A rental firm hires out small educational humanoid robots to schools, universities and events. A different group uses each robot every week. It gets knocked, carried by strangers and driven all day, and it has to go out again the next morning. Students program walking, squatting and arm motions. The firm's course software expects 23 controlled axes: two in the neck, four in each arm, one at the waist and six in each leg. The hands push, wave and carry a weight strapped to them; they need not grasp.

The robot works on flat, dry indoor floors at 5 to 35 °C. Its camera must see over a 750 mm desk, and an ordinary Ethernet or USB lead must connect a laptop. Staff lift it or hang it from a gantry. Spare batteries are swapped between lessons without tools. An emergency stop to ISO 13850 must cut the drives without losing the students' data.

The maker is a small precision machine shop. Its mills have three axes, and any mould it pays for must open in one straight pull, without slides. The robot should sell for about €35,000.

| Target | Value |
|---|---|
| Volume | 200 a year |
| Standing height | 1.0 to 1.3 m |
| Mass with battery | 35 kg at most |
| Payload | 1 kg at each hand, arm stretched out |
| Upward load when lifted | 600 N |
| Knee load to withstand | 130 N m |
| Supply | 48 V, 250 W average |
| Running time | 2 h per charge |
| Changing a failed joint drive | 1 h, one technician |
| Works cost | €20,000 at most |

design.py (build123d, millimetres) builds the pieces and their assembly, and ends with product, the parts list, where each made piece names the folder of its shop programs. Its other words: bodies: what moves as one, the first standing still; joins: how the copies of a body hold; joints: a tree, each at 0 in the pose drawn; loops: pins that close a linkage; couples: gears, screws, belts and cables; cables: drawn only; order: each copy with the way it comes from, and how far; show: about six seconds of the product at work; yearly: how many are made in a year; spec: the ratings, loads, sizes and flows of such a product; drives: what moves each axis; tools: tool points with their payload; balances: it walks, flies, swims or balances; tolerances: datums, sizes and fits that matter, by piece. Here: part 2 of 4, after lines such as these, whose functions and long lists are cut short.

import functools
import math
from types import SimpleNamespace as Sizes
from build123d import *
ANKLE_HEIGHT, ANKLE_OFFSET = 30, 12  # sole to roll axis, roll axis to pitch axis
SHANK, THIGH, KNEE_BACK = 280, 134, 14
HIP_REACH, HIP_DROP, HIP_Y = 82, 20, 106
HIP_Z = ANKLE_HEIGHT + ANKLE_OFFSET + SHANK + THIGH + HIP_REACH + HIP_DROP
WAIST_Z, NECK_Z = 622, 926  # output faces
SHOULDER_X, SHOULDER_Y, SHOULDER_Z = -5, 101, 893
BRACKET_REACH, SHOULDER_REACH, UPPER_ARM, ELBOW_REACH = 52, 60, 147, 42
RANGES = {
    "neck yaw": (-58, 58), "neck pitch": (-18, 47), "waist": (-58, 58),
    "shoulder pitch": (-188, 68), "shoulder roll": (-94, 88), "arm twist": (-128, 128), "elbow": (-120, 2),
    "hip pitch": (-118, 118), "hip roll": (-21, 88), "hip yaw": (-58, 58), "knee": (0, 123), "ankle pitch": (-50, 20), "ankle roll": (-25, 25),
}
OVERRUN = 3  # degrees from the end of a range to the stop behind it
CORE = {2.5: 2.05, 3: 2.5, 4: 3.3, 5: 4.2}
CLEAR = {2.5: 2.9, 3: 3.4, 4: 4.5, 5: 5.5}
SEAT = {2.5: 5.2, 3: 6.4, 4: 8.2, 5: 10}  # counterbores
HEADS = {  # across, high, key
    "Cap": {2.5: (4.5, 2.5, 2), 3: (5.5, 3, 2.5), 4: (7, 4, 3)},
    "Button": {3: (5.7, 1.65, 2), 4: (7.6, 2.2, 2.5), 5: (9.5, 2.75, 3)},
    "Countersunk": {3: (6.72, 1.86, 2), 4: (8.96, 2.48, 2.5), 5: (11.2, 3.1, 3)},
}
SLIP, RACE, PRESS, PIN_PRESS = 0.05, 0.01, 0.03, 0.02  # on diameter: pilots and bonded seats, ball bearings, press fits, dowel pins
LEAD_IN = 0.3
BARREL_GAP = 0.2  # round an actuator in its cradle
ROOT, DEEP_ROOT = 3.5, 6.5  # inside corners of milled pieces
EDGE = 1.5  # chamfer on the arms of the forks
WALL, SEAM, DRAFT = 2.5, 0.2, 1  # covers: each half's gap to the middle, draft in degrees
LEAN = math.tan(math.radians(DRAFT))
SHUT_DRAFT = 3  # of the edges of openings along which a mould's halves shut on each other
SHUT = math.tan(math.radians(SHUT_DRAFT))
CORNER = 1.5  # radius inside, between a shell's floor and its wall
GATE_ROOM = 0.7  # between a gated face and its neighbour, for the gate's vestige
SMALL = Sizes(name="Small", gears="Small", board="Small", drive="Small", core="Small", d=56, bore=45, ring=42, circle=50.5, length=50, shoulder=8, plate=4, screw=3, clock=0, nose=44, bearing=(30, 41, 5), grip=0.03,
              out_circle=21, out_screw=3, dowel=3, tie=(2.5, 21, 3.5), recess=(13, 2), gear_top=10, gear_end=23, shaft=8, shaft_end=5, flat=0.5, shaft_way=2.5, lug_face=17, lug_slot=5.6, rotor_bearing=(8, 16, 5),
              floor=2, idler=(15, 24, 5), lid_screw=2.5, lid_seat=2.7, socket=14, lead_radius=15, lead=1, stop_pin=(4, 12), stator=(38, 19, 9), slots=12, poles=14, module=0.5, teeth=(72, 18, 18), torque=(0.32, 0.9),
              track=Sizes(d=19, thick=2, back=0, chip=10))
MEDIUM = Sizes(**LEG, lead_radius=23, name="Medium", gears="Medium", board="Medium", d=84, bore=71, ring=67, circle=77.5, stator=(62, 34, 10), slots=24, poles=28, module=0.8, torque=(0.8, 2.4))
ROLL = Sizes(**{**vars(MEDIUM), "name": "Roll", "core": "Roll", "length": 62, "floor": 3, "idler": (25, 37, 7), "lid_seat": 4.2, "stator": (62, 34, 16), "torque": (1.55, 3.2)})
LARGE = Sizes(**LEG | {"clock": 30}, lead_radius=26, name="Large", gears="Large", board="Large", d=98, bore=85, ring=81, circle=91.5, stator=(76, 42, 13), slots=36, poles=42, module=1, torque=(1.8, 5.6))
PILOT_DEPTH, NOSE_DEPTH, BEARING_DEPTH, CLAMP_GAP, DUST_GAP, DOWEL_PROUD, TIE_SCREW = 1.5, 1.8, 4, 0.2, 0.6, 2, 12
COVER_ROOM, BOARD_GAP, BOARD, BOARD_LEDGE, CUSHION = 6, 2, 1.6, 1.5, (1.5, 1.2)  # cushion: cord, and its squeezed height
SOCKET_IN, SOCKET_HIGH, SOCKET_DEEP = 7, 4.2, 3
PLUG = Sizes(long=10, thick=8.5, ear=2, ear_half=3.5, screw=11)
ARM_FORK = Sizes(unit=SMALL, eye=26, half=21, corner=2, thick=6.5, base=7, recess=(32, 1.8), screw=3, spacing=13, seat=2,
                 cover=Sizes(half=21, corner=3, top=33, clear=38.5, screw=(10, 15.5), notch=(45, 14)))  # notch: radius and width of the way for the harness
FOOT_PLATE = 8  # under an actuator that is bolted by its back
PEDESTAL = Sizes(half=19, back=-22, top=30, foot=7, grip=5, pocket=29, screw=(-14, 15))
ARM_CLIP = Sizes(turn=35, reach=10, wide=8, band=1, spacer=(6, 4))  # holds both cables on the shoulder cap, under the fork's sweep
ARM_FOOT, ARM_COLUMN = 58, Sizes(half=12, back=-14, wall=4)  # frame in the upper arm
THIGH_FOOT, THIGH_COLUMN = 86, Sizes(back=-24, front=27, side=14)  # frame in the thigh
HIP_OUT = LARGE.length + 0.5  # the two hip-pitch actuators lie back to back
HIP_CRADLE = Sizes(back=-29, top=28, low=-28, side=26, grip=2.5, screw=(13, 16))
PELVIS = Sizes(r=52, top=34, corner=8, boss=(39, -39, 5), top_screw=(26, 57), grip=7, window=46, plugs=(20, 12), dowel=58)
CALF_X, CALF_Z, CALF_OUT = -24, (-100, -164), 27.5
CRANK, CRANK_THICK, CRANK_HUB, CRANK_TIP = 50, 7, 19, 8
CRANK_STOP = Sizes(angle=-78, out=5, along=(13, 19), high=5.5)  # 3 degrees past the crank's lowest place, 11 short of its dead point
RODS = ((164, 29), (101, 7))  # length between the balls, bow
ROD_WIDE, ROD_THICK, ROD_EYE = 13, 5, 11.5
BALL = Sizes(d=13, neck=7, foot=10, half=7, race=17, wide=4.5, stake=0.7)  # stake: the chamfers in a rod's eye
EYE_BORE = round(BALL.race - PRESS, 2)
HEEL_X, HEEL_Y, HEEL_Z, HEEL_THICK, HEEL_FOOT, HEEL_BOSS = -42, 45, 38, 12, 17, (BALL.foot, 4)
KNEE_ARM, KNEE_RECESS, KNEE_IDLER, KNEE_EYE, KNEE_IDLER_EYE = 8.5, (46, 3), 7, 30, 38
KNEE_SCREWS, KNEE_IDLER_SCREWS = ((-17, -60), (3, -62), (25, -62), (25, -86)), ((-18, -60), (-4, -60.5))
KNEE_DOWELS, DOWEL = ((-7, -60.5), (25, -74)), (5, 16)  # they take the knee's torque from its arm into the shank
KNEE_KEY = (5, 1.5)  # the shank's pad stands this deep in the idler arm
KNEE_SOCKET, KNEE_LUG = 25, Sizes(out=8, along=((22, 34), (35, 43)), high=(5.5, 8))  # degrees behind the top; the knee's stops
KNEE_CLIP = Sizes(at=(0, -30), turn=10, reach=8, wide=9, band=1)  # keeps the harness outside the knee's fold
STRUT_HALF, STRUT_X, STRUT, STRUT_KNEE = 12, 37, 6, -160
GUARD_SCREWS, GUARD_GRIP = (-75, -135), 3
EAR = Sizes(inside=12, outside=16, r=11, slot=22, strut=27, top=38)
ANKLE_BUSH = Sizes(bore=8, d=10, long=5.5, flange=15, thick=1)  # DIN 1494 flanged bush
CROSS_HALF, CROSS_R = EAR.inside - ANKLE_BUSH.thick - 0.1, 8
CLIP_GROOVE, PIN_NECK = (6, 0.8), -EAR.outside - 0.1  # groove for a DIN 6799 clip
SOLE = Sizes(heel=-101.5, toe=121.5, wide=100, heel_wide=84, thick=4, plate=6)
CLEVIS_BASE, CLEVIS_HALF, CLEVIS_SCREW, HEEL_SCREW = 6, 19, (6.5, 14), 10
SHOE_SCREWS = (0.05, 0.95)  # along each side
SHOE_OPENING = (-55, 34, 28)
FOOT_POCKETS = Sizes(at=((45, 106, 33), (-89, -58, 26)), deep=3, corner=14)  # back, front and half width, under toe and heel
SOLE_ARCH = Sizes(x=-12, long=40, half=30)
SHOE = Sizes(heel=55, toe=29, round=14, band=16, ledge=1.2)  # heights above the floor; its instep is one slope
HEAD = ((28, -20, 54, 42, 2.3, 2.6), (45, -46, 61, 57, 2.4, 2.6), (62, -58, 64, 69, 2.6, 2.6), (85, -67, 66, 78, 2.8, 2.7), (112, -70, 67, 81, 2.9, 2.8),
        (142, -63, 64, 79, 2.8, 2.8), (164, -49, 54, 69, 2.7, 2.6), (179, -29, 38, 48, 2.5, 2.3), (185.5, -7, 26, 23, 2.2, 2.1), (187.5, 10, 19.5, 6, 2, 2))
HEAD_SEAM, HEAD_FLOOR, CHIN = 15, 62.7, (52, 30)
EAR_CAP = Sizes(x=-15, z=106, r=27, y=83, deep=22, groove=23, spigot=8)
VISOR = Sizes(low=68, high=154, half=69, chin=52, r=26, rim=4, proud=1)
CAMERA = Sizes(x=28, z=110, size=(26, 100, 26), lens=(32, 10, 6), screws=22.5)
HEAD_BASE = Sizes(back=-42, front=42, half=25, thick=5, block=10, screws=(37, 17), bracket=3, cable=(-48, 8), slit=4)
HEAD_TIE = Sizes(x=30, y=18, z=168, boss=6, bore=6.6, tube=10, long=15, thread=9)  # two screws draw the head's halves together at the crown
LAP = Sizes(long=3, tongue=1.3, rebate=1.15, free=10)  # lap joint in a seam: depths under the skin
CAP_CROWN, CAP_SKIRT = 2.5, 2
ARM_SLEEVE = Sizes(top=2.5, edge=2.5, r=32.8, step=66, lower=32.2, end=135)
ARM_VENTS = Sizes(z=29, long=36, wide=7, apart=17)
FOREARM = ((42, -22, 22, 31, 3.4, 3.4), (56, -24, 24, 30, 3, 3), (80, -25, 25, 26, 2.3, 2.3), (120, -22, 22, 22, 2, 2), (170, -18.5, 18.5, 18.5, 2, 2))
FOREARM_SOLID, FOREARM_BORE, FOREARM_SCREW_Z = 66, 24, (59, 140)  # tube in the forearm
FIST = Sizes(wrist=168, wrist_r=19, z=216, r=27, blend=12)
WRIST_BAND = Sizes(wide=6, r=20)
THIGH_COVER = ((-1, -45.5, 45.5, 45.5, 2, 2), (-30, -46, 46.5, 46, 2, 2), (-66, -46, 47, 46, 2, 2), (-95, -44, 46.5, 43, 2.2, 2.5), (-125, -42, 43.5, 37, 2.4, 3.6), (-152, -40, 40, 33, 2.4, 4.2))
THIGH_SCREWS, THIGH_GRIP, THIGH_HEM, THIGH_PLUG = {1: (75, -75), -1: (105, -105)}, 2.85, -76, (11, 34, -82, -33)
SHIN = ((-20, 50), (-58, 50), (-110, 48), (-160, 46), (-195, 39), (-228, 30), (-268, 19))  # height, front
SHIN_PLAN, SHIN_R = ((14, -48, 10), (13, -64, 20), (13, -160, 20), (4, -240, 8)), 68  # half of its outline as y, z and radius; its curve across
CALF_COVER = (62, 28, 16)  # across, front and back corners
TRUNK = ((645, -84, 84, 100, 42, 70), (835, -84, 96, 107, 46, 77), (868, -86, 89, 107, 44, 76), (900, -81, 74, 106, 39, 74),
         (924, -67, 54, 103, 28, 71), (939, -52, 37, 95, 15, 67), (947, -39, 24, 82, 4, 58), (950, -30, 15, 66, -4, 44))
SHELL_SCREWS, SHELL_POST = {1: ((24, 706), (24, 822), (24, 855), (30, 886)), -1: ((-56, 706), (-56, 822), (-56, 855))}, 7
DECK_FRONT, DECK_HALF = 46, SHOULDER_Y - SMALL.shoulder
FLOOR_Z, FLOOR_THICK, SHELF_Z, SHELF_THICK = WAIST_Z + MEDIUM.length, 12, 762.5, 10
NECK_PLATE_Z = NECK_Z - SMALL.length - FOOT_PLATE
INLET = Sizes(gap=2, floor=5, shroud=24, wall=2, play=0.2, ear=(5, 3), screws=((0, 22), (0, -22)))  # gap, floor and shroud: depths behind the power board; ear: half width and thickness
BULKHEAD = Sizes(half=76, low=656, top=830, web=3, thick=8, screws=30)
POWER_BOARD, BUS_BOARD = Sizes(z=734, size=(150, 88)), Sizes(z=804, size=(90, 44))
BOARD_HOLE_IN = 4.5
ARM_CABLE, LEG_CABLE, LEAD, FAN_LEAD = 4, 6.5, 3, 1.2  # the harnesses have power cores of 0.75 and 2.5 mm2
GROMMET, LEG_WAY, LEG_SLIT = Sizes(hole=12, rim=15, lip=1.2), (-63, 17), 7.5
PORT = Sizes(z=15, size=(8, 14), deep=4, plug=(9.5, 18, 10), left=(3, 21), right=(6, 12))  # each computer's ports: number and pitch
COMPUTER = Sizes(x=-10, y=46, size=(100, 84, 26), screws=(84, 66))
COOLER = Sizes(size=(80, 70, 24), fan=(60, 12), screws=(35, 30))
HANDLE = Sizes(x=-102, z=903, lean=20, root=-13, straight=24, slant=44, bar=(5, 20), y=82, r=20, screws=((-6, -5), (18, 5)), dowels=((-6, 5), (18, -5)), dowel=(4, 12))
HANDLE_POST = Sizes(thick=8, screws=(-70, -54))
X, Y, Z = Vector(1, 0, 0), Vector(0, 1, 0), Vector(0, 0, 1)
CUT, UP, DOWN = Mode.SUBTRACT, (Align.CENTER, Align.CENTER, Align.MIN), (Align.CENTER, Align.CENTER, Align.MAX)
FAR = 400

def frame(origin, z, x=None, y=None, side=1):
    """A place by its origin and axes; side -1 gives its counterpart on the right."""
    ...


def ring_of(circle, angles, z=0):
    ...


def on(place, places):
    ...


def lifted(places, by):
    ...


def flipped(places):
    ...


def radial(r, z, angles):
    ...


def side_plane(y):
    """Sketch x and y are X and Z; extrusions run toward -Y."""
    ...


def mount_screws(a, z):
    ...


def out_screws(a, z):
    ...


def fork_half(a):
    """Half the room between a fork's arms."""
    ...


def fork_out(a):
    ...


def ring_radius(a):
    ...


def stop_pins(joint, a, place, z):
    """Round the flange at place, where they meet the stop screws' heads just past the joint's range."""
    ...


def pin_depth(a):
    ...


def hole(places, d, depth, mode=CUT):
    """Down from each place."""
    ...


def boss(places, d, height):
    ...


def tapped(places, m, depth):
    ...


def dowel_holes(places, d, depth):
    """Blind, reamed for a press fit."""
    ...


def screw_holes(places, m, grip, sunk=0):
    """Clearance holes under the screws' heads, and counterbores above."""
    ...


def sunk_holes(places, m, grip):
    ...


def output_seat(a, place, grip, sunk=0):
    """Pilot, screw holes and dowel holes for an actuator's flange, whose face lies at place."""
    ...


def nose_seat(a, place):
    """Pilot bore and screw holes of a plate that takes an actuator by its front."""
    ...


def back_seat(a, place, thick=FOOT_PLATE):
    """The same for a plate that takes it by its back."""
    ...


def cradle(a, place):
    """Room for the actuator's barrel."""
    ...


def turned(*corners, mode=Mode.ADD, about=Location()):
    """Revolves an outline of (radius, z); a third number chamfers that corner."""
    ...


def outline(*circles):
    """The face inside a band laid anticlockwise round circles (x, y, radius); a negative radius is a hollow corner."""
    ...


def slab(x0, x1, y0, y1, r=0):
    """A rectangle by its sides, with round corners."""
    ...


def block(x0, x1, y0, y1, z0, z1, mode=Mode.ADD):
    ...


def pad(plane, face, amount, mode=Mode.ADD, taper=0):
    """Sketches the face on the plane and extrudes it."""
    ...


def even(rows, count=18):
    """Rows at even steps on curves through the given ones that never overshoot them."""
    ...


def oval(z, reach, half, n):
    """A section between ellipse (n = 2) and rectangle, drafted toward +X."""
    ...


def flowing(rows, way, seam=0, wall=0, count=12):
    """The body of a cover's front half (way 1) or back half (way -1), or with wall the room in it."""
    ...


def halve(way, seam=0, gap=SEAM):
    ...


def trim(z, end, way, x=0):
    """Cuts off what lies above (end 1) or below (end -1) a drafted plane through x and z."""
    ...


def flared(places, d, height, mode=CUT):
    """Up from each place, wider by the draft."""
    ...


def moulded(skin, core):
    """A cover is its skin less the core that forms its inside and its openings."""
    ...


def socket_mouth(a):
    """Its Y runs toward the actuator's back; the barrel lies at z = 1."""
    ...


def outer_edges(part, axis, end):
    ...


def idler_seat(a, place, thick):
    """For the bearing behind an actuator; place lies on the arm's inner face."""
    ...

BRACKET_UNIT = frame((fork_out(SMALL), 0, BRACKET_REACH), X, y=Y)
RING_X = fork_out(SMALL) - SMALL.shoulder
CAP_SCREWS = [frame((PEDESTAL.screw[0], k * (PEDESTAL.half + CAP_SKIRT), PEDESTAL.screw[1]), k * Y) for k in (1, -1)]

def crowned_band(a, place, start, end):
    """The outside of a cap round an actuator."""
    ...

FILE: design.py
def socket_notch(a, place, back=2):
    """An opening for the plug."""
    pad(Plane(place * socket_mouth(a) * Pos(0, 0, -2)), slab(-a.socket / 2 - 1.5, a.socket / 2 + 1.5, -PLUG.screw - PLUG.ear_half - 0.5, SOCKET_HIGH / 2 + back, 2), 12, CUT)


def cable_notch(a, place):
    """Through the plate behind an actuator, beside its socket."""
    pad(Plane(place * Pos(0, 0, -a.length)), slab(-ROOT - 1, ROOT + 1, a.d / 2 - 7, a.d, ROOT), -FOOT_PLATE, CUT)


def bracket_cap(notches):
    p, back = PEDESTAL, fork_out(SMALL) - SMALL.length
    with BuildPart() as part:
        crowned_band(SMALL, BRACKET_UNIT, -SMALL.length, -SMALL.shoulder - 0.3)
        wide = p.half + CAP_SKIRT
        pad(Plane.YZ.offset(back + 0.5), outline((wide, p.foot, 0), (wide + 12, p.foot + 11, -12), (0, BRACKET_REACH, ring_radius(SMALL) - 0.3), (-wide - 12, p.foot + 11, -12), (-wide, p.foot, 0)), RING_X - back - 1.3)
        hole([BRACKET_UNIT], SMALL.d + 0.6, FAR)
        block(-FAR, FAR, -p.half, p.half, 0, BRACKET_REACH, CUT)
        screw_holes(CAP_SCREWS, 3, CAP_SKIRT)
        for turn in notches:
            socket_notch(SMALL, BRACKET_UNIT * Rot(0, 0, turn))
    return part.part


def make_shoulder_cap(): return bracket_cap((0, 180))
def make_neck_cap(): return bracket_cap((180,))


# ================================================================ upper arm: z = 0 is the twist flange, +Z runs to the elbow and +Y is forward
TWIST_UNIT = frame((0, 0, 0), -Z, X)
ELBOW_UNIT = frame((fork_out(SMALL), 0, UPPER_ARM), X, y=-Y)
SLEEVE_SCREWS = radial(ARM_SLEEVE.r, SMALL.length + FOOT_PLATE / 2, (30, 150, 210, 330))
sleeve_screws = lambda way: [place for place in SLEEVE_SCREWS if place.position.X * way > 0]


def make_upper_arm_frame():
    c, z, face, r = ARM_COLUMN, SMALL.length + FOOT_PLATE, RING_X + SMALL.plate, ring_radius(SMALL)
    with BuildPart() as part:
        hole([Pos(0, 0, z)], ARM_FOOT, FOOT_PLATE, Mode.ADD)
        with BuildSketch(Plane.YZ.offset(c.back)):
            add(slab(-c.half - DEEP_ROOT, c.half + DEEP_ROOT, z, UPPER_ARM - r + 7))
            for k in (1, -1):
                add(slab(*sorted((k * c.half, k * FAR)), z, FAR, DEEP_ROOT), mode=CUT)
        extrude(amount=face - c.back)
        pad(Plane.YZ.offset(RING_X), outline((c.half, z + 20, 0), (c.half + 12, UPPER_ARM - r - 6, -12), (0, UPPER_ARM, r), (-c.half - 12, UPPER_ARM - r - 6, -12), (-c.half, z + 20, 0)), SMALL.plate)
        pad(Plane.YZ.offset(c.back), slab(c.wall - c.half, c.half - c.wall, z + 4, UPPER_ARM - r - 3, 6.5), RING_X - c.back, CUT)
        cradle(SMALL, ELBOW_UNIT)
        nose_seat(SMALL, ELBOW_UNIT)
        back_seat(SMALL, TWIST_UNIT)
        for turn in (0, 180):
            cable_notch(SMALL, TWIST_UNIT * Rot(0, 0, turn))
        tapped(lifted(SLEEVE_SCREWS, ARM_FOOT / 2 - ARM_SLEEVE.r), 3, 7.5)
    return part.part


def sleeve_body(way, *rows):
    """Straight from row to row of z, radius and half width."""
    return Rot(0, 0, 90 - 90 * way) * Solid.make_loft([oval(*row, 2) for row in rows], ruled=True)


def sleeve_skin(way):
    s, v = ARM_SLEEVE, ARM_VENTS
    rows = ((s.top - 1, s.r - s.edge - 1), (s.top + s.edge, s.r), (s.step, s.r), (s.step + 1, s.lower), (s.end + 1, s.lower))
    with BuildPart() as part:
        add(sleeve_body(way, *[(z, r, r + 0.5) for z, r in rows]))
        halve(way)
        trim(s.top, -1, way)
        trim(s.end, 1, way)
        for y in (-v.apart, 0, v.apart):
            pad(Plane((way * (s.r + 1), y, v.z), x_dir=Z, z_dir=-way * X), slab(-v.long / 2, v.long / 2, -v.wide / 2, v.wide / 2, 3), 18, CUT, DRAFT)
    return part.part


def sleeve_core(way):
    s, r, swing = ARM_SLEEVE, ARM_FOOT / 2 + 0.05, math.radians(90 + RANGES["elbow"][0] - 2)
    mouth, seam, deep = (TWIST_UNIT * socket_mouth(SMALL)).position, Plane.YZ.offset(-way), way * (s.r + 4)
    with BuildPart() as part:
        add(sleeve_body(way, (s.top, r, r + 0.5), (UPPER_ARM, r, r + 0.5)))
        trim(s.top + WALL, -1, way)
        hole([Pos(0, 0, 10)], SMALL.d + 0.6, 20, Mode.ADD)
        pad(seam, slab(-s.r - 6, -s.r + 10, mouth.Z - PLUG.screw - PLUG.ear_half - 1, s.step - 2), way * (SMALL.socket / 2 + 3), taper=SHUT_DRAFT)  # for the twist actuator's plug
        eye, far = ARM_FORK.eye + 0.2 + SHUT * s.r, 2 * s.r  # room for the forearm
        pad(seam, outline((0, UPPER_ARM, eye), (far * math.cos(swing), UPPER_ARM + far * math.sin(swing), eye)), deep, taper=SHUT_DRAFT)
        pad(seam, Pos(0, UPPER_ARM) * Face(Wire.make_circle(ring_radius(SMALL) + 3 + SHUT * s.r)), deep, taper=SHUT_DRAFT)
    return part.part


def upper_arm_cover(way):
    with BuildPart() as part:
        moulded(sleeve_skin(way), sleeve_core(way))
        screw_holes(lifted(sleeve_screws(way), 1), 3, 2 * WALL + 1)
    return part.part


def make_upper_arm_left_cover(): return upper_arm_cover(1)
def make_upper_arm_right_cover(): return upper_arm_cover(-1)


# ================================================================ forearm: the elbow's axis is X, and +Z runs to the fist
FOREARM_SCREWS = [frame((SMALL.bearing[0] / 2 + WALL, 0, z), X) for z in FOREARM_SCREW_Z]
FOREARM_HALVES = Rot(0, 0, 90), Rot(0, 0, -90)
FOREARM_END = ELBOW_REACH + PILOT_DEPTH + GATE_ROOM  # of the covers, which are gated there


def make_forearm_tube():
    r, pilot = SMALL.bearing[0] / 2, (SMALL.bearing[0] - SLIP) / 2
    with BuildPart() as part:
        turned((0, ELBOW_REACH), (pilot, ELBOW_REACH, LEAD_IN), (pilot, ELBOW_REACH + 3), (r, ELBOW_REACH + 3.5), (r, FIST.z, 1), (FOREARM_BORE / 2, FIST.z), (FOREARM_BORE / 2, FOREARM_SOLID + 0.3 * FOREARM_BORE), (0, FOREARM_SOLID))
        tapped(on(frame((0, 0, ELBOW_REACH), -Z, X), out_screws(SMALL, 0)), 3, 6.5)
        for half in FOREARM_HALVES:
            solid, hollow = on(half, lifted(FOREARM_SCREWS, -WALL))
            tapped([solid], 3, 6.5)
            hole([hollow], 3, r / 2)
    return part.part


def forearm_skin():
    with BuildPart() as part:
        add(flowing(FOREARM, 1))
        add(sleeve_body(1, *[(FIST.wrist + z, r, r) for z, r in ((-WRIST_BAND.wide - 2, WRIST_BAND.r - 2), (-WRIST_BAND.wide, WRIST_BAND.r), (1, WRIST_BAND.r))]))
        halve(1)
        trim(FOREARM_END, -1, 1)
        trim(FIST.wrist, 1, 1)
        flared(FOREARM_SCREWS, SEAT[3], 12)
        screw_holes(FOREARM_SCREWS, 3, 2 * WALL)
    return part.part


def forearm_core():
    with BuildPart() as part:
        add(flowing(FOREARM, 1, wall=WALL))
        trim(FOREARM_END + WALL, -1, 1)
        trim(FIST.wrist - WALL, 1, 1)
        fillet(part.faces().filter_by(GeomType.PLANE).edges(), CORNER)
        flared(lifted(FOREARM_SCREWS, -2 * WALL), SEAT[3] + 4, 16)
        hole([Pos(0, 0, FIST.z)], SMALL.bearing[0] + 0.1, FIST.z, Mode.ADD)
    return part.part


def make_forearm_cover():
    with BuildPart() as part:
        moulded(forearm_skin(), forearm_core())
    return part.part


def make_fist():
    f, core = FIST, SMALL.bearing[0] / 2 + 0.05
    with BuildPart() as part:
        with BuildSketch(Plane.XZ):
            add(outline((f.wrist_r - 1, f.wrist + 1, 1), (f.wrist_r + f.blend + 1, f.z - f.r + 4, -f.blend), (0, f.z, f.r), (1 - f.wrist_r, f.wrist + 1, 1)))
            add(slab(-FAR, 0, 0, FAR), mode=CUT)
            add(slab(0, core, 0, f.z), mode=CUT)
        revolve(axis=Axis.Z)
    return part.part


# ================================================================ head: the origin lies on the neck's pitch axis
HEAD_YOKE = frame((0, 0, 0), Z, -Y)
HEAD_DECK = HEAD_FLOOR + WALL
HEAD_SCREWS = [frame((i * HEAD_BASE.screws[0], k * HEAD_BASE.screws[1], HEAD_FLOOR), -Z) for i in (-1, 1) for k in (-1, 1)]
BRACKET_SCREWS = [frame((CAMERA.x, k * 8, HEAD_DECK + HEAD_BASE.thick + 5), X) for k in (-1, 1)]
CAMERA_SCREWS = [frame((CAMERA.x - HEAD_BASE.bracket, k * CAMERA.screws, CAMERA.z), -X) for k in (-1, 1)]


def make_head_base():
    b, top, face = HEAD_BASE, HEAD_DECK + HEAD_BASE.thick, CAMERA.x - HEAD_BASE.bracket
    with BuildPart() as part:
        pad(Plane.XY.offset(HEAD_DECK), slab(b.back, b.front, -b.half, b.half, 6), b.thick)
        hole([Pos(0, 0, HEAD_DECK)], SMALL.bearing[0] - SLIP, HEAD_DECK - SHOULDER_REACH, Mode.ADD)
        pad(Plane.XY.offset(top), slab(face - 10, face, -14, 14, 1), b.block)
        hole(on(HEAD_YOKE * frame((0, 0, SHOULDER_REACH), -Z, X), out_screws(SMALL, 0)), 3, top - SHOULDER_REACH)
        hole(lifted(HEAD_SCREWS, -WALL), 3, b.thick)
        tapped(lifted(BRACKET_SCREWS, -b.bracket), 3, 6.5)
    return part.part


def make_camera_bracket():
    z, low, wide = CAMERA.z, HEAD_DECK + HEAD_BASE.thick + 0.5, CAMERA.screws
    with BuildPart() as part:
        pad(Plane.YZ.offset(CAMERA.x), outline((-12, low + 2, 2), (12, low + 2, 2), (wide, z, 7), (-wide, z, 7)), -HEAD_BASE.bracket)
        hole(BRACKET_SCREWS + flipped(lifted(CAMERA_SCREWS, -HEAD_BASE.bracket)), CLEAR[3], HEAD_BASE.bracket)
        hole([frame((CAMERA.x, 0, z - 12), X)], 16, HEAD_BASE.bracket)
    return part.part


def make_depth_camera():
    c, (deep, wide, high) = CAMERA, CAMERA.size
    with BuildPart() as part:
        pad(Plane.YZ.offset(c.x), slab(-wide / 2, wide / 2, c.z - high / 2, c.z + high / 2, 12), deep)
        boss([frame((c.x + deep, k * c.lens[0], c.z), X) for k in (-1, 1)], *c.lens[1:])
        hole(lifted(CAMERA_SCREWS, -HEAD_BASE.bracket), 3, 7)
    return part.part


def head_room(way, wall=WALL):
    return flowing([(z - wall * max(0, min(1, (z - HEAD[4][0]) / 65)), *row) for z, *row in HEAD], way, HEAD_SEAM, wall, 20)


def lap(body, seam, low, more=0):
    """Adds the slice of a body that lies in the lap joint behind a seam, above low."""
    for k in (1, -1):
        with BuildPart(mode=Mode.PRIVATE) as side:
            block(seam - LAP.long - more, seam + SEAM, k * (LAP.free - more), k * FAR, low, 3 * FAR)
            add(body, mode=Mode.INTERSECT)
        add(side.part)


head_ties = lambda x: [frame((x, k * HEAD_TIE.y, HEAD_TIE.z), -X) for k in (1, -1)]
HEAD_TIES, HEAD_BOSSES = head_ties(HEAD_SEAM - SEAM - WALL), head_ties(HEAD_TIE.x)
ear_place = lambda k: frame((EAR_CAP.x, k * EAR_CAP.y, EAR_CAP.z), k * Y)
head_screws = lambda way: [place for place in HEAD_SCREWS if place.position.X * way > 0]
HEAD_CABLE = frame((HEAD_BASE.cable[0], 0, HEAD_FLOOR - 1), -Z)


def head_spacers(mode):
    """They reach from the back of the head across the seam to the face's bosses."""
    flared(HEAD_BOSSES, HEAD_TIE.boss + 1, HEAD_TIE.x - HEAD_SEAM + WALL, mode)


def head_skin():
    with BuildPart() as part:
        add(flowing(HEAD, -1, HEAD_SEAM, count=20))
        halve(-1, HEAD_SEAM)
        trim(HEAD_FLOOR, -1, -1, -HEAD_BASE.screws[0])
        head_spacers(Mode.ADD)
        flared(HEAD_TIES, HEAD_TIE.bore, FAR / 4)
        screw_holes(HEAD_TIES, 3, WALL)
        flared(flipped(lifted(HEAD_TIES, -WALL)), CLEAR[3], HEAD_TIE.x)
    return part.part


def head_core(way=-1):
    with BuildPart() as part:
        add(head_room(way))
        trim(HEAD_DECK, -1, way, way * HEAD_BASE.front)
        fillet(part.faces().sort_by(Axis.Z)[0].edges(), CORNER)
        if way < 0:  # round the base's spigot
            r = SMALL.bearing[0] / 2 + 0.5
            pad(Plane.XY.offset(HEAD_FLOOR - 4), outline((0, 0, r), (HEAD_SEAM + 5, -r - 1, 0), (HEAD_SEAM + 5, r + 1, 0)), 12)
            end, half = HEAD_BASE.cable[0], HEAD_BASE.slit / 2  # the camera's lead slips in sideways, its plugs stay on
            pad(Plane.XY.offset(HEAD_FLOOR - 4), outline((end, 0, half), (0, end * SHUT - half, 0), (0, half - end * SHUT, 0)), 12)
            lap(head_room(way, LAP.rebate), HEAD_SEAM, HEAD_DECK + 5, SEAM)
            flared(lifted(HEAD_TIES, -WALL), HEAD_TIE.tube, FAR / 4)
            head_spacers(CUT)
        else:
            flared(flipped(HEAD_BOSSES), HEAD_TIE.boss, FAR / 4)
            flared(lifted(HEAD_BOSSES, -HEAD_TIE.long), CORE[3] - 2 * LEAN * HEAD_TIE.long, HEAD_TIE.long, Mode.ADD)
    return part.part


def make_head_shell():
    with BuildPart() as part:
        moulded(head_skin(), head_core())
        hole([ear_place(1), ear_place(-1)], EAR_CAP.spigot + 0.2, EAR_CAP.deep)
        screw_holes(lifted(head_screws(-1), 1), 3, 2 * WALL)
        hole([HEAD_CABLE], HEAD_BASE.cable[1], 2 * WALL)
    return part.part


def make_left_ear_cap():
    e = EAR_CAP
    with BuildPart() as part:
        turned((0, 0), (e.groove - 1, 0), (e.groove, -0.6), (e.groove + 1, 0), (e.r, 0, 1), (e.r + 2, -e.deep), (e.r, -e.deep), (e.r - 2, -1.5), (0, -1.5), about=ear_place(1))
        add(flowing(HEAD, -1, HEAD_SEAM, count=20), mode=CUT)
        hole([ear_place(1)], e.spigot, e.deep / 3, Mode.ADD)
    return part.part


def make_right_ear_cap(): return mirrored(make_left_ear_cap())


def visor_prism(gap, mode, taper=DRAFT):
    v, more = VISOR, gap + 1
    right = [(v.chin - v.r, v.low + v.r, v.r + more), (v.half - v.r, v.high - v.r, v.r + more)]
    pad(Plane.YZ.offset(HEAD[4][2] + 5), outline(*right, *[(-y, z, r) for y, z, r in right[::-1]]), HEAD_SEAM - HEAD[4][2], mode, taper)


def face_skin():
    with BuildPart() as part:
        add(head_room(1, -VISOR.proud))
        visor_prism(VISOR.rim - 1, Mode.INTERSECT, -DRAFT)  # the raised rim round the visor
        add(flowing(HEAD, 1, HEAD_SEAM, count=20))
        halve(1, HEAD_SEAM)
        lap(head_room(1, LAP.tongue), HEAD_SEAM, HEAD_DECK + 5 + SEAM)
        visor_prism(0, CUT)
    return part.part


def face_core():
    (x, z), under = CHIN, HEAD_FLOOR - 1
    with BuildPart() as part:
        add(flowing([(HEAD[0][0] - 2, *HEAD[0][1:]), *HEAD[1:5]], 1, HEAD_SEAM, WALL, 8))  # open under the floor, behind the chin
        trim(HEAD_FLOOR, 1, 1, HEAD_BASE.screws[0])
        fillet(part.faces().sort_by(Axis.Z)[-1].edges(), CORNER)
        pad(side_plane(FAR / 4), outline((0, z - 10, 0), (x + 20, z - 10, 0), (x + 20, z - 1, 0), (x, z + 20, -20), (HEAD_SEAM, under, 0), (0, under, 0)), FAR / 2)
        add(head_core(1))
    return part.part


def make_face_shell():
    with BuildPart() as part:
        moulded(face_skin(), face_core())
        screw_holes(lifted(head_screws(1), 1), 3, 2 * WALL)
        tapped(HEAD_BOSSES, 3, HEAD_TIE.thread)
    return part.part


def make_visor():
    with BuildPart() as part:
        add(flowing(HEAD, 1, HEAD_SEAM, count=20))
        visor_prism(-0.1, Mode.INTERSECT)
        add(head_room(1), mode=CUT)
        hole([frame((FAR, k * CAMERA.lens[0], CAMERA.z), X) for k in (-1, 1)], CAMERA.lens[1] + 1, FAR)
    return part.part


# ================================================================ pelvis: the origin lies between the hips, on their pitch axis
WAIST_FLANGE = frame((0, 0, WAIST_Z - HIP_Z), -Z, X)
PELVIS_HALF = HIP_OUT - LARGE.shoulder
HIP_UNIT = frame((0, HIP_OUT, 0), Y, y=-X)
PELVIS_SCREWS = [frame((k * x, PELVIS_HALF + LARGE.plate, z), Y) for x, z in (PELVIS.top_screw, PELVIS.boss[:2]) for k in (1, -1)]


PELVIS_DOWEL = frame((0, PELVIS_HALF + LARGE.plate, PELVIS.dowel), Y)


def pelvis_outline():
    p, (x, z, r) = PELVIS, PELVIS.boss
    top = WAIST_Z - HIP_Z + PILOT_DEPTH - p.corner
    return outline((0, 0, p.r), (x, z, r), (0, 0, p.r), (p.top - p.corner, top, p.corner), (p.corner - p.top, top, p.corner), (0, 0, p.r), (-x, z, r))


def make_pelvis():
    p = PELVIS
    with BuildPart() as part:
        pad(side_plane(PELVIS_HALF), pelvis_outline(), 2 * PELVIS_HALF)
        hole([frame((0, PELVIS_HALF, 0), Y)], LARGE.d + 2 * BARREL_GAP, 2 * PELVIS_HALF)
        output_seat(MEDIUM, WAIST_FLANGE, p.grip, 16)
        hole([Location()], p.window, p.r)
        pad(Plane.YZ.offset(-p.r / 2), slab(-p.plugs[0], p.plugs[0], -p.plugs[1], p.plugs[1], DEEP_ROOT), -p.r, CUT)
        dowel_holes(stop_pins("waist", MEDIUM, WAIST_FLANGE, -PILOT_DEPTH), MEDIUM.stop_pin[0], pin_depth(MEDIUM))
        for turn in (0, 180):
            tapped(on(Rot(0, 0, turn), lifted(PELVIS_SCREWS, -LARGE.plate)), 4, 8.5)
            dowel_holes(on(Rot(0, 0, turn), lifted([PELVIS_DOWEL], -LARGE.plate)), DOWEL[0], DOWEL[1] - LARGE.plate)
    return part.part


def make_pelvis_ring():
    with BuildPart() as part:
        pad(side_plane(PELVIS_HALF), pelvis_outline(), -LARGE.plate)
        nose_seat(LARGE, HIP_UNIT)
        screw_holes(PELVIS_SCREWS, 4, LARGE.plate)
        hole([PELVIS_DOWEL], DOWEL[0] + PIN_PRESS, LARGE.plate)
    return part.part


# ================================================================ left hip: the origin lies on the pitch flange
ROLL_Y = HIP_Y - HIP_OUT
hip_flange = lambda side=1: frame((0, 0, 0), Y, X, side=side)
roll_unit = lambda side=1: frame((fork_out(ROLL), ROLL_Y, -HIP_DROP), X, y=Z, side=side)
hip_cap_screws = lambda side=1: [frame((k * HIP_CRADLE.screw[0], HIP_CRADLE.screw[1], HIP_CRADLE.top + CAP_SKIRT), Z, side=side) for k in (1, -1)]


def make_left_hip_bracket():
    c, ring = HIP_CRADLE, fork_out(ROLL) - ROLL.shoulder
    with BuildPart() as part:
        pad(Plane.YZ.offset(c.back), outline((-PILOT_DEPTH, c.low, 0), (ROLL_Y, -HIP_DROP, ring_radius(ROLL)), (c.side, c.top, 0), (-PILOT_DEPTH, c.top, 0)), ring + ROLL.plate - c.back)
        block(-FAR, ring, c.side, FAR, -FAR, FAR, CUT)
        cradle(ROLL, roll_unit())
        nose_seat(ROLL, roll_unit())
        output_seat(LARGE, hip_flange(), c.grip, c.side - c.grip)
        tapped(lifted(hip_cap_screws(), -CAP_SKIRT), 3, 5)
    return part.part


def make_left_hip_cap():
    c, start, end = HIP_CRADLE, -ROLL.length, -ROLL.shoulder - 0.3
    with BuildPart() as part:
        crowned_band(ROLL, roll_unit(), start, end)
        pad(Plane.YZ.offset(fork_out(ROLL) + start + 0.5), outline((c.screw[1] - 7, c.top, 0), (ROLL_Y, -HIP_DROP, ring_radius(ROLL) - 0.3), (c.side + 2, c.top + CAP_SKIRT - 20, 20), (c.screw[1] - 7, c.top + CAP_SKIRT, 0)), end - start - 1)
        hole([roll_unit()], ROLL.d + 0.6, FAR)
        block(-FAR, FAR, -FAR, c.side + 0.3, -FAR, c.top, CUT)
        screw_holes(hip_cap_screws(), 3, CAP_SKIRT)
        socket_notch(ROLL, roll_unit())
    return part.part


def mirrored(piece):
    with BuildPart() as part:
        add(mirror(piece, Plane.XZ, mode=Mode.PRIVATE))
    return part.part


def make_right_hip_bracket(): return mirrored(make_left_hip_bracket())
def make_right_hip_cap(): return mirrored(make_left_hip_cap())


# ================================================================ left thigh: the origin lies on the yaw flange
yaw_unit = lambda side=1: Rot(0, 0, 90 - 30 * side)
knee_unit = lambda side=1: frame((-KNEE_BACK, -fork_out(LARGE), -THIGH), -Y, y=Z.rotate(Axis.Y, -KNEE_SOCKET), side=side)
thigh_screws = lambda way: radial(THIGH_FOOT / 2 + THIGH_GRIP, -MEDIUM.length - FOOT_PLATE / 2, THIGH_SCREWS[way])
THIGH_COVER_SCREWS = thigh_screws(1) + thigh_screws(-1)


def knee_lug(end):
    """Flat against the knee arm's front edge (end 0) or back edge (end 1), when the knee is past that end of its range."""
    way, to = (-1, 1)[end], Vector(KNEE_SCREWS[(2, 0)[end]])
    edge = math.degrees(math.atan2(to.Y, to.X) - way * math.acos((KNEE_EYE - KNEE_ARM) / to.length))
    turn = edge - RANGES["knee"][end] - way * OVERRUN
    return Pos(-KNEE_BACK, -THIGH) * Rot(0, 0, turn) * slab(KNEE_EYE, KNEE_EYE + KNEE_LUG.out, *sorted(way * s for s in KNEE_LUG.along[end]), 2)


def make_left_thigh_frame():
    c, z, r = THIGH_COLUMN, -MEDIUM.length - FOOT_PLATE, ring_radius(LARGE)
    ring, lug = LARGE.shoulder - fork_out(LARGE), knee_lug(1).center()
    with BuildPart() as part:
        hole([Pos(0, 0, -MEDIUM.length)], THIGH_FOOT, FOOT_PLATE, Mode.ADD)
        with BuildSketch(side_plane(c.side)):
            add(slab(c.back - DEEP_ROOT, c.front + DEEP_ROOT, -THIGH + 30, z))
            add(slab(c.front, FAR, -FAR, z, DEEP_ROOT), mode=CUT)
            add(slab(-FAR, c.back, -FAR, z, DEEP_ROOT), mode=CUT)
        extrude(amount=c.side - ring + LARGE.plate)
        with BuildSketch(side_plane(ring)):
            add(outline((c.back, z - 4, 0), (c.back - DEEP_ROOT, z - DEEP_ROOT, -DEEP_ROOT), (lug.X, lug.Y, 5), (-KNEE_BACK, -THIGH, r), (c.front + 20, z - 28, -20), (c.front, z - 4, 0)))
        extrude(amount=LARGE.plate)
        for end in (0, 1):
            pad(side_plane(ring - LARGE.plate), knee_lug(end), KNEE_LUG.high[end])
        cradle(LARGE, knee_unit())
        nose_seat(LARGE, knee_unit())
        back_seat(MEDIUM, Location())
        cable_notch(MEDIUM, yaw_unit())
        hole([frame((c.front - 11, c.side, z - 13), Y)], 14, c.side - ring)
        tapped(lifted(THIGH_COVER_SCREWS, -THIGH_GRIP), 3, 6.5)
    return part.part


def make_right_thigh_frame(): return mirrored(make_left_thigh_frame())


def thigh_skin(way):
    with BuildPart() as part:
        add(flowing(THIGH_COVER, way))
        halve(way)
        trim(-WALL, 1, way)
        trim(THIGH_COVER[-1][0] + 2 if way > 0 else THIGH_HEM, -1, way)
        if way < 0:  # for the yaw actuator's plug, which stands to one side in each leg
            inner, outer, low, high = THIGH_PLUG
            for k in (1, -1):
                pad(Plane.YZ.offset(-THIGH_FOOT / 2 - 6), slab(*sorted((k * inner, k * outer)), low, high, 3), 30, CUT, DRAFT)
    return part.part

def thigh_core(way):
    top, r, knee = -MEDIUM.length, THIGH_FOOT / 2, ring_radius(LARGE)
    with BuildPart() as part:
        add(flowing(THIGH_COVER, way, wall=WALL - 0.3))
        trim(-2 * WALL, 1, way)
        turned((r, top), (r + 5, top + 5), (r + 5, top - FOOT_PLATE - 5), (r, top - FOOT_PLATE), mode=CUT)  # the band that sits on the frame
        hole([Pos(0, 0, 10)], MEDIUM.d + 0.6, 20, Mode.ADD)
        if way > 0:
            turned((0, -60), (knee + 3, -60), (knee + 3, -KNEE_HALF + 0.7), (knee + 0.7, -KNEE_HALF + 3), (knee + 0.7, KNEE_HALF - 3), (knee + 3, KNEE_HALF - 0.7), (knee + 3, 60), (0, 60),
                   about=frame((-KNEE_BACK, 0, -THIGH), Y, -X))
    return part.part


def thigh_cover(way):
    with BuildPart() as part:
        moulded(thigh_skin(way), thigh_core(way))
        screw_holes(lifted(thigh_screws(way), 1), 3, 2 * WALL + 1)
    return part.part


def make_thigh_front_cover(): return thigh_cover(1)
def make_thigh_back_cover(): return thigh_cover(-1)


# ================================================================ left shank: the origin lies on the knee's axis
KNEE_HALF = fork_half(LARGE)
knee_flange = lambda side=1: frame((0, -fork_out(LARGE), 0), -Y, X, side=side)
calf_unit = lambda n, side=1: frame((CALF_X, (1, -1)[n] * CALF_OUT, CALF_Z[n]), (1, -1)[n] * Y, y=-X, side=side)
knee_screws = lambda side=1: [frame((x, -KNEE_HALF - KNEE_ARM + 3, z), -Y, side=side) for x, z in KNEE_SCREWS]
knee_idler_screws = lambda side=1: [frame((x, KNEE_HALF + KNEE_IDLER - 2.4, z), Y, side=side) for x, z in KNEE_IDLER_SCREWS]
knee_dowels = lambda side=1: [frame((x, -KNEE_HALF - KNEE_ARM, z), -Y, side=side) for x, z in KNEE_DOWELS]
knee_key = lambda gap=0: outline(*[(x, z, KNEE_KEY[0] + gap) for x, z in KNEE_IDLER_SCREWS])
knee_clip = lambda side=1: frame((KNEE_CLIP.at[0], KNEE_HALF + KNEE_IDLER, KNEE_CLIP.at[1]), Y, (-X).rotate(Axis.Y, KNEE_CLIP.turn), side=side)
GUARD_PLACES = [frame((STRUT_X + GUARD_GRIP, 0, z), X) for z in GUARD_SCREWS]


def crank_lug(n):
    """Flat against the crank's lower edge."""
    s, edge = CRANK_STOP, math.degrees(math.acos((CRANK_HUB - CRANK_TIP) / CRANK))
    return Pos(CALF_X, CALF_Z[n]) * Rot(0, 0, s.angle - edge) * slab(CRANK_HUB, CRANK_HUB + s.out, *s.along, 1.5)


def make_left_shank_frame():
    (upper, lower), r, face = CALF_Z, ring_radius(SMALL) + 0.5, CALF_OUT - SMALL.shoulder + SMALL.plate
    front, knee, clear = STRUT_X, ring_radius(LARGE) + 2.5, CALF_COVER[0] / 2 + 3.5
    crown, nape = ((front - 5, -51, 5), (0, 0, -knee), (-20, -60, 5)), (-32, -62, -6.5)
    with BuildPart() as part:
        with BuildSketch(side_plane(STRUT_HALF)):
            add(outline((0, -SHANK, EAR.r), (front - 20, STRUT_KNEE, 20), *crown, nape, (CALF_X, upper, r), (CALF_X, lower, r), (-55, -243, -40)))
            add(outline((front - STRUT - 6.5, upper - 4, 6.5), (17, upper - 4, 6.5), (17, lower + 14, 6.5), (front - STRUT - 6.5, lower + 14, 6.5)), mode=CUT)
            add(outline((0, -232, 6.5), (15, -190, 6.5), (-13, -204, 6.5)), mode=CUT)
            for k in (1, -1):  # the strut ends above the slot's round corners, which would leave it a feather edge
                add(slab(*sorted((k * EAR.r, k * FAR)), -FAR, EAR.strut - SHANK, DEEP_ROOT), mode=CUT)
        extrude(amount=2 * STRUT_HALF)
        with BuildSketch(side_plane(EAR.outside)):
            add(outline((0, -SHANK, EAR.r), (EAR.r - 4, EAR.top - SHANK, 4), (4 - EAR.r, EAR.top - SHANK, 4)))
        extrude(amount=2 * EAR.outside)
        with BuildSketch(side_plane(-STRUT_HALF)):  # the pad for the knee arm
            add(outline((front - 11, KNEE_SCREWS[3][1], 8), *crown, (CALF_X, upper, -clear)))
        extrude(amount=KNEE_HALF - STRUT_HALF)
        pad(side_plane(face), outline((CALF_X, upper, r), (-3, -61, 6), crown[2], nape), face - STRUT_HALF)
        pad(side_plane(face), knee_key(), face - KNEE_HALF - KNEE_KEY[1])
        hole([calf_unit(1) * Pos(0, 0, face - CALF_OUT)], 2 * r, face - STRUT_HALF, Mode.ADD)
        for n, k in enumerate((1, -1)):
            pad(side_plane(k * face), crank_lug(n), -k * CRANK_STOP.high)
            cradle(SMALL, calf_unit(n))
            nose_seat(SMALL, calf_unit(n))
            pad(Plane(calf_unit(n) * socket_mouth(SMALL) * Pos(0, 0, -2)), slab(-5, 5, -PLUG.screw - PLUG.ear_half - 0.5, 0), 12, CUT)  # for the plug's ear
        pad(Plane.YZ.offset(-FAR / 2), slab(-EAR.inside, EAR.inside, -FAR, EAR.slot - SHANK, DEEP_ROOT), FAR, CUT)
        hole([frame((0, EAR.outside, -SHANK), Y)], ANKLE_BUSH.bore, 2 * EAR.outside)
        tapped(lifted(knee_screws(), 3 - KNEE_ARM), 5, 12)
        dowel_holes(lifted(knee_dowels(), -KNEE_ARM), DOWEL[0], DOWEL[1] - KNEE_ARM + 0.5)
        tapped(lifted(knee_idler_screws(), 2.4 - KNEE_IDLER + KNEE_KEY[1]), 4, 10.5)
        tapped(lifted(GUARD_PLACES, -GUARD_GRIP), 3, STRUT + 1)
    return part.part


def make_left_knee_arm():
    back, _, front, low = KNEE_SCREWS
    with BuildPart() as part:
        pad(side_plane(-KNEE_HALF), outline((0, 0, KNEE_EYE), *[(x, z, KNEE_ARM) for x, z in (back, low, front)]), KNEE_ARM)
        chamfer(outer_edges(part, Axis.Y, 0), EDGE)
        hole([frame((0, -KNEE_HALF - KNEE_ARM, 0), -Y)], *KNEE_RECESS)
        output_seat(LARGE, knee_flange(), KNEE_ARM - PILOT_DEPTH - KNEE_RECESS[1])
        screw_holes(knee_screws(), 5, KNEE_ARM, 3)
        hole(knee_dowels(), DOWEL[0] + PIN_PRESS, KNEE_ARM)
    return part.part


def make_left_knee_idler_arm():
    back, front = KNEE_IDLER_SCREWS
    with BuildPart() as part:
        pad(side_plane(KNEE_HALF), outline((0, 0, KNEE_IDLER_EYE), (*back, 7.5), (*front, 7)), -KNEE_IDLER)
        chamfer(outer_edges(part, Axis.Y, -1), EDGE)
        idler_seat(LARGE, frame((0, KNEE_HALF, 0), -Y), KNEE_IDLER)
        pad(side_plane(KNEE_HALF), knee_key(SLIP / 2), -KNEE_KEY[1], CUT)
        hole([knee_clip()], 3, KNEE_IDLER)
        hole([frame((0, KNEE_HALF + KNEE_IDLER, 0), Y)], KNEE_IDLER_EYE, 0.8)
        screw_holes(knee_idler_screws(), 4, KNEE_IDLER, 2.4)
    return part.part


def cable_clip(c, bore):
    """Screwed down at its origin; the cable runs along Y."""
    r = bore / 2
    with BuildPart() as part:
        pad(side_plane(c.wide / 2), Pos(c.reach, r + c.band) * Face(Wire.make_circle(r + c.band)), c.wide)
        pad(Plane.XY, outline((0, 0, c.wide / 2), (c.reach, -c.wide / 2, 0), (c.reach, c.wide / 2, 0)), 2 * c.band)
        hole([frame((c.reach, c.wide / 2, r + c.band), Y)], bore, c.wide)
        screw_holes([Pos(0, 0, 2 * c.band)], 3, 2 * c.band)
    return part.part


def make_clip_spacer():
    d, long = ARM_CLIP.spacer
    with BuildPart() as part:
        Cylinder(d / 2, long, align=DOWN)
        screw_holes([Location()], 3, long)
    return part.part


def make_cable_clip(): return cable_clip(KNEE_CLIP, LEG_CABLE)
def make_arm_cable_clip(): return cable_clip(ARM_CLIP, 2 * ARM_CABLE)
def make_right_shank_frame(): return mirrored(make_left_shank_frame())
def make_right_knee_arm(): return mirrored(make_left_knee_arm())
def make_right_knee_idler_arm(): return mirrored(make_left_knee_idler_arm())


def shin_body(wall):
    rows = even([(z, front, 0, 0) for z, front in SHIN], 14)
    return Solid.make_loft([Wire.make_circle(SHIN_R - wall, Plane((front - SHIN_R, 0, z), x_dir=-X)) for z, front, *_ in rows])


def shin_skin():
    with BuildPart() as part:
        pad(Plane.YZ, outline(*SHIN_PLAN[::-1], *[(-y, z, r) for y, z, r in SHIN_PLAN]), SHIN_R, taper=DRAFT)
        add(shin_body(0), mode=Mode.INTERSECT)
        flared(GUARD_PLACES, SEAT[3], 12)
        screw_holes(GUARD_PLACES, 3, 2 * GUARD_GRIP)
    return part.part


def shin_core():
    with BuildPart() as part:
        add(shin_body(WALL))
        flared(lifted(GUARD_PLACES, -GUARD_GRIP), SEAT[3] + 4, 16)
    return part.part


def make_shin_guard():
    with BuildPart() as part:
        moulded(shin_skin(), shin_core())
    return part.part


CALF_SCREWS = flipped(ring_of(SMALL.circle, (0, 180), -SMALL.length - WALL))


def make_calf_cover():
    """On the back of an ankle actuator."""
    (across, front, back), top = CALF_COVER, -CALF_OUT - STRUT_HALF - 0.3
    plan = outline(*[(i * (across / 2 - r), k * (across / 2 - r), r) for i, k, r in ((-1, -1, front), (1, -1, front), (1, 1, back), (-1, 1, back))])
    with BuildPart() as part:
        pad(Plane.XY.offset(top), plan, -SMALL.length - WALL - top)
        fillet(outer_edges(part, Axis.Z, 0), WALL)
        hole([Location()], SMALL.d + 0.6, SMALL.length)
        sunk_holes(CALF_SCREWS, 3, WALL)
        socket_notch(SMALL, Location(), 0.2)
    return part.part


def make_crank():
    """On the flange, reaching along +X."""
    grip = CRANK_THICK - PILOT_DEPTH
    with BuildPart() as part:
        pad(Plane.XY.offset(-PILOT_DEPTH), outline((0, 0, CRANK_HUB), (CRANK, 0, CRANK_TIP)), CRANK_THICK)
        output_seat(SMALL, Location(), grip - 2, 2)
        hole([Pos(CRANK, 0, grip)], 5, CRANK_THICK)
    return part.part


def ankle_rod(length, bow):
    """From the crank's ball at the origin to the heel's on +X."""
    r, h, c = EYE_BORE / 2, ROD_THICK / 2, BALL.stake
    with BuildPart() as part:
        with BuildSketch(Plane.XY.offset(-ROD_THICK / 2)) as plan:
            with BuildLine(mode=Mode.PRIVATE):
                middle = ThreePointArc((0, 0), (length / 2, bow), (length, 0))
            SlotArc(middle, ROD_WIDE)
            with Locations((0, 0), (length, 0)):
                Circle(ROD_EYE)
            fillet(plan.vertices().filter_by(lambda v: 2 < v.X < length - 2), 6.5)
        extrude(amount=ROD_THICK)
        for x in (0, length):
            turned((0, -h), (r + c, -h), (r, c - h), (r, h - c), (r + c, h), (0, h), mode=CUT, about=Pos(x, 0, 0))
    return part.part


def make_long_rod(): return ankle_rod(*RODS[0])
def make_short_rod(): return ankle_rod(*RODS[1])


def make_rod_ball():
    """Its ends flare, so that the screw's preload and the rod's moment bear on 59 mm2 of the aluminium."""
    with BuildPart() as part:
        Sphere(BALL.d / 2)
        neck, foot, flare = BALL.neck / 2, BALL.foot / 2, BALL.half - (BALL.foot - BALL.neck) / 2
        turned((0, -BALL.half), (foot, -BALL.half), (neck, -flare), (neck, flare), (foot, BALL.half), (0, BALL.half))
        Cylinder(2.55, 2 * BALL.half, mode=CUT)
    return part.part


def make_rod_race():
    """Pressed into the eye; the lip outside the groove in each face is then staked over the eye's chamfer."""
    r, face, top, c = BALL.race / 2, BALL.wide / 2, ROD_THICK / 2, BALL.stake
    half = [(r, top - c), (r + c - 0.2, top - 0.2), (r + 0.2, top), (r - c, face - c), (r - c - 0.4, face), (0, face)]
    with BuildPart() as part:
        turned(*[(x, -z) for x, z in half[::-1]], *half)
        Sphere(BALL.d / 2 + 0.04, mode=CUT)
    return part.part


# ================================================================ ankle and foot: the cross's origin lies on the pitch axis, the foot's on the roll axis
def make_ankle_cross():
    with BuildPart() as part:
        pad(side_plane(CROSS_HALF), outline((0, 0, CROSS_R), (-CROSS_HALF, -5, 0), (-CROSS_HALF, -ANKLE_OFFSET - CROSS_R, 0), (CROSS_HALF, -ANKLE_OFFSET - CROSS_R, 0), (CROSS_HALF, -5, 0)), 2 * CROSS_HALF)
        pad(Plane.YZ.offset(-CROSS_HALF), outline((0, -ANKLE_OFFSET, CROSS_R), (CROSS_HALF, 5 - ANKLE_OFFSET, 0), (CROSS_HALF, CROSS_R, 0), (-CROSS_HALF, CROSS_R, 0), (-CROSS_HALF, 5 - ANKLE_OFFSET, 0)), 2 * CROSS_HALF, Mode.INTERSECT)
        hole([frame((0, CROSS_HALF, 0), Y), frame((CROSS_HALF, 0, -ANKLE_OFFSET), X)], ANKLE_BUSH.d, 2 * CROSS_HALF)
    return part.part


def make_ankle_bush():
    """Its flange lies on the cross at z = 0 and takes the side load."""
    b = ANKLE_BUSH
    r, end = b.d / 2 + PRESS, b.thick - b.long
    with BuildPart() as part:
        turned((b.bore / 2, b.thick, LEAD_IN), (b.flange / 2, b.thick), (b.flange / 2, 0), (r, 0), (r, end, LEAD_IN), (b.bore / 2, end))
    return part.part


def make_ankle_pin():
    r, head, (groove, wide) = (ANKLE_BUSH.bore - SLIP) / 2, EAR.outside, CLIP_GROOVE
    with BuildPart() as part:
        turned((0, head + 2), (5.5, head + 2, 0.5), (5.5, head), (r, head), (r, PIN_NECK), (groove / 2, PIN_NECK), (groove / 2, PIN_NECK - wide),
               (r, PIN_NECK - wide), (r, PIN_NECK - 2.4, 0.5), (0, PIN_NECK - 2.4))
    return part.part


def make_pin_clip():
    with BuildPart() as part:
        Cylinder(6, 0.7, align=UP)
        Cylinder(CLIP_GROOVE[0] / 2, 0.7, align=UP, mode=CUT)
        pad(Plane.XY, outline((0, -2.5, 0), (7, -3.5, 0), (7, 3.5, 0), (0, 2.5, 0)), 0.7, CUT)
    return part.part


SOLE_TOP = SOLE.thick - ANKLE_HEIGHT
PLATE_TOP = SOLE_TOP + SOLE.plate
CLEVIS_SCREWS = [frame((i * CLEVIS_SCREW[0], k * CLEVIS_SCREW[1], SOLE_TOP), -Z) for i in (1, -1) for k in (1, -1)]
HEEL_SCREWS = [frame((HEEL_X, k * HEEL_SCREW, SOLE_TOP), -Z) for k in (1, -1)]
heel_ball = lambda k: frame((HEEL_X, k * HEEL_Y, HEEL_Z), k * Y)


def make_ankle_clevis():
    with BuildPart() as part:
        base = PLATE_TOP + CLEVIS_BASE
        pad(Plane.YZ.offset(-EAR.outside), outline((-CLEVIS_HALF, PLATE_TOP, 0), (CLEVIS_HALF, PLATE_TOP, 0), (CLEVIS_HALF, base, 0), (0, 0, EAR.r), (-CLEVIS_HALF, base, 0)), 2 * EAR.outside)
        block(-EAR.inside, EAR.inside, -FAR, FAR, base, FAR, CUT)
        hole([frame((EAR.outside, 0, 0), X)], ANKLE_BUSH.bore, 2 * EAR.outside)
        hole(lifted(CLEVIS_SCREWS, -SOLE.plate), 4, CLEVIS_BASE)
    return part.part


def make_heel_post():
    r, (d, proud) = HEEL_THICK / 2, HEEL_BOSS
    half = HEEL_Y - BALL.half - proud
    with BuildPart() as part:
        with BuildSketch(Plane.YZ.offset(HEEL_X - r)):
            add(outline((-HEEL_FOOT, PLATE_TOP, 0), (HEEL_FOOT, PLATE_TOP, 0), (HEEL_FOOT + 13, HEEL_Z - 26, -14), (half, HEEL_Z - r - 1, 0), (half, HEEL_Z + r, 0),
                        (-half, HEEL_Z + r, 0), (-half, HEEL_Z - r - 1, 0), (-HEEL_FOOT - 13, HEEL_Z - 26, -14)))
            add(slab(-9, 9, PLATE_TOP + 16, HEEL_Z - 12, 6.5), mode=CUT)
        extrude(amount=HEEL_THICK)
        pad(side_plane(FAR), outline((HEEL_X - r, PLATE_TOP, 0), (HEEL_X + r, PLATE_TOP, 0), (HEEL_X, HEEL_Z, r)), 2 * FAR, Mode.INTERSECT)
        ends = lifted([heel_ball(1), heel_ball(-1)], -BALL.half)
        hole(ends, d, proud, Mode.ADD)
        tapped(ends, 5, 9.5)
        tapped(lifted(HEEL_SCREWS, -SOLE.plate), 5, 11.5)
    return part.part


def footprint(inset):
    s = SOLE
    return outline((s.heel + 32, 32 - s.heel_wide / 2, 32 - inset), (s.toe - 44, 44 - s.wide / 2, 44 - inset), (s.toe - 44, s.wide / 2 - 44, 44 - inset), (s.heel + 32, s.heel_wide / 2 - 32, 32 - inset))


SHOE_PLACES = [frame(side @ share + Z * (SOLE_TOP + SOLE.plate / 2), (side % share).cross(Z)) for side in footprint(0).edges().sort_by(SortBy.LENGTH)[-2:] for share in SHOE_SCREWS]


def make_sole():
    with BuildPart() as part:
        pad(Plane.XY.offset(-ANKLE_HEIGHT), footprint(0), SOLE.thick)
        for k in (1, -1):
            pad(Plane.XY.offset(-ANKLE_HEIGHT), Pos(SOLE_ARCH.x, 0) * slab(-SOLE_ARCH.long / 2, SOLE_ARCH.long / 2, *sorted((k * SOLE_ARCH.half, k * FAR)), 8), SOLE.thick, CUT)
        for places, m in ((CLEVIS_SCREWS, 4), (HEEL_SCREWS, 5)):  # the screws come out through it
            hole(flipped(places), round(HEADS["Countersunk"][m][0] + 0.4, 1), SOLE.thick)
    return part.part


def make_foot_plate():
    with BuildPart() as part:
        pad(Plane.XY.offset(SOLE_TOP), footprint(WALL + 0.2), SOLE.plate)
        for back, front, half in FOOT_POCKETS.at:
            pad(Plane.XY.offset(SOLE_TOP + SOLE.plate), slab(back, front, -half, half, FOOT_POCKETS.corner), -FOOT_POCKETS.deep, CUT)
        sunk_holes(CLEVIS_SCREWS, 4, SOLE.plate)
        sunk_holes(HEEL_SCREWS, 5, SOLE.plate)
        tapped(lifted(SHOE_PLACES, -WALL - 0.2), 3, 7)
    return part.part


def shoe_slope(inset, drop):
    """The footprint, drawn up to a plane that lies drop under the instep."""
    heel, toe = (z - ANKLE_HEIGHT - drop for z in (SHOE.heel, SHOE.toe))
    with BuildPart() as part:
        pad(Plane.XY.offset(SOLE_TOP), footprint(inset), SHOE.heel + 5, taper=DRAFT)
        pad(side_plane(FAR / 4), outline((SOLE.heel, heel, 0), (SOLE.toe + 1, toe, 0), (SOLE.toe + 1, FAR, 0), (SOLE.heel, FAR, 0)), FAR / 2, CUT)
    return part.part


def shoe_body(wall):
    with BuildPart() as part:
        add(shoe_slope(wall + SHOE.ledge, wall))
        fillet(part.faces().sort_by(Axis.Z)[-1].edges(), SHOE.round - wall)
        add(shoe_slope(wall, wall + SHOE.band))
    return part.part


def shoe_core():
    back, front, half = SHOE_OPENING
    with BuildPart() as part:
        add(shoe_body(WALL))
        pad(Plane.XY.offset(PLATE_TOP), slab(back - 0.5, front + 0.5, -half - 0.5, half + 0.5, 14), SHOE.heel, taper=DRAFT)
    return part.part


def make_shoe():
    with BuildPart() as part:
        moulded(shoe_body(0), shoe_core())
        screw_holes(SHOE_PLACES, 3, 2 * WALL)
    return part.part


# ================================================================ trunk: z is the height when it stands straight
WAIST_UNIT = frame((0, 0, WAIST_Z), -Z, y=-X)
NECK_UNIT = frame((0, 0, NECK_Z), Z, y=-X)
PANEL_Y, SHELF_TOP, NECK_DECK = DECK_HALF + SMALL.plate, SHELF_Z + SHELF_THICK, NECK_PLATE_Z + FOOT_PLATE
SHELF_SCREW_Z = SHELF_Z + 4
shoulder_unit = lambda side=1: frame((SHOULDER_X, SHOULDER_Y, SHOULDER_Z), Y, y=-X, side=side)
panel_places = lambda points, side: [frame((x, PANEL_Y, z), Y, side=side) for x, z in points]
floor_screws = lambda side=1: panel_places([(x, FLOOR_Z + FLOOR_THICK / 2) for x in (-44, -12, 20)], side)
shelf_screws = lambda side=1: panel_places([(x, SHELF_SCREW_Z) for x in (-44, 20)], side)
neck_screws = lambda side=1: panel_places([(x, NECK_PLATE_Z + FOOT_PLATE / 2) for x in (-48, 26)], side)
shell_screws = lambda way, side: [frame((x, round(flank(x, z) + 0.03, 2), z), Y, side=side) for x, z in SHELL_SCREWS[way]]
leg_way = lambda side: Pos(SHOULDER_X, 0, TRUNK[0][0]) * Rot(0, DRAFT, 0) * frame((LEG_WAY[0] - SHOULDER_X, side * LEG_WAY[1], 0), -Z)
bulkhead_screws = lambda z: [frame((DECK_FRONT + BULKHEAD.web, k * BULKHEAD.screws, z), X) for k in (1, -1)]
board_place = lambda b: frame((DECK_FRONT + BULKHEAD.thick, 0, b.z), X, Y)
corners = lambda x, y, z=0: [Pos(i * x / 2, k * y / 2, z) for i in (1, -1) for k in (1, -1)]
board_screws = lambda b: corners(b.size[0] - 2 * BOARD_HOLE_IN, b.size[1] - 2 * BOARD_HOLE_IN, BOARD)
INLET_SCREWS = on(board_place(POWER_BOARD), [Pos(*at, BOARD) for at in INLET.screws])
computer_place = lambda side: Pos(COMPUTER.x, side * COMPUTER.y, SHELF_TOP)
COMPUTER_SCREWS = flipped(corners(*COMPUTER.screws, -3))
COOLER_SCREWS = [Pos(k * COOLER.screws[0], k * COOLER.screws[1], COMPUTER.size[2] + 3) for k in (1, -1)]
ports = lambda count, pitch: [frame((-COMPUTER.size[0] / 2, pitch * (n - (count - 1) / 2), PORT.z), -X, Y) for n in range(count)]
WAIST_SCREWS = on(WAIST_UNIT, flipped(mount_screws(MEDIUM, -MEDIUM.length - 6.5)))
# Bought modules with two ears: where they sit, and their length, width and height.
MODULES = {
    "Converter": (frame((-8, 67, FLOOR_Z), -Z, X), (60, 34, 22)),
    "Speaker": (frame((-8, -67, FLOOR_Z), -Z, X), (60, 34, 24)),
    "Brake resistor": (frame((DECK_FRONT + BULKHEAD.web, 0, BULKHEAD.low + 10), X, Y), (50, 16, 16)),
    "Inertial sensor": (frame((-52, 0, NECK_DECK), Z, Y), (26, 22, 10)),
    "Microphone array": (frame((48, 0, NECK_DECK), Z, Y), (60, 20, 26)),
}
module_screws = lambda name: [Pos(k * (MODULES[name][1][0] / 2 + 4), 0, 3) for k in (1, -1)]
HANDLE_PLACE = frame((HANDLE.x, 0, HANDLE.z), Z.rotate(Axis.Y, HANDLE.lean), Z.rotate(Axis.Y, HANDLE.lean - 90))
handle_holes = lambda points: [frame((x, HANDLE.y + HANDLE.bar[0], z), Y, side=k) for k in (1, -1) for x, z in points]
post_screws = lambda y: [frame((x, y, NECK_PLATE_Z), -Z) for x in HANDLE_POST.screws]
POST_Y = HANDLE.y - HANDLE_POST.thick / 2
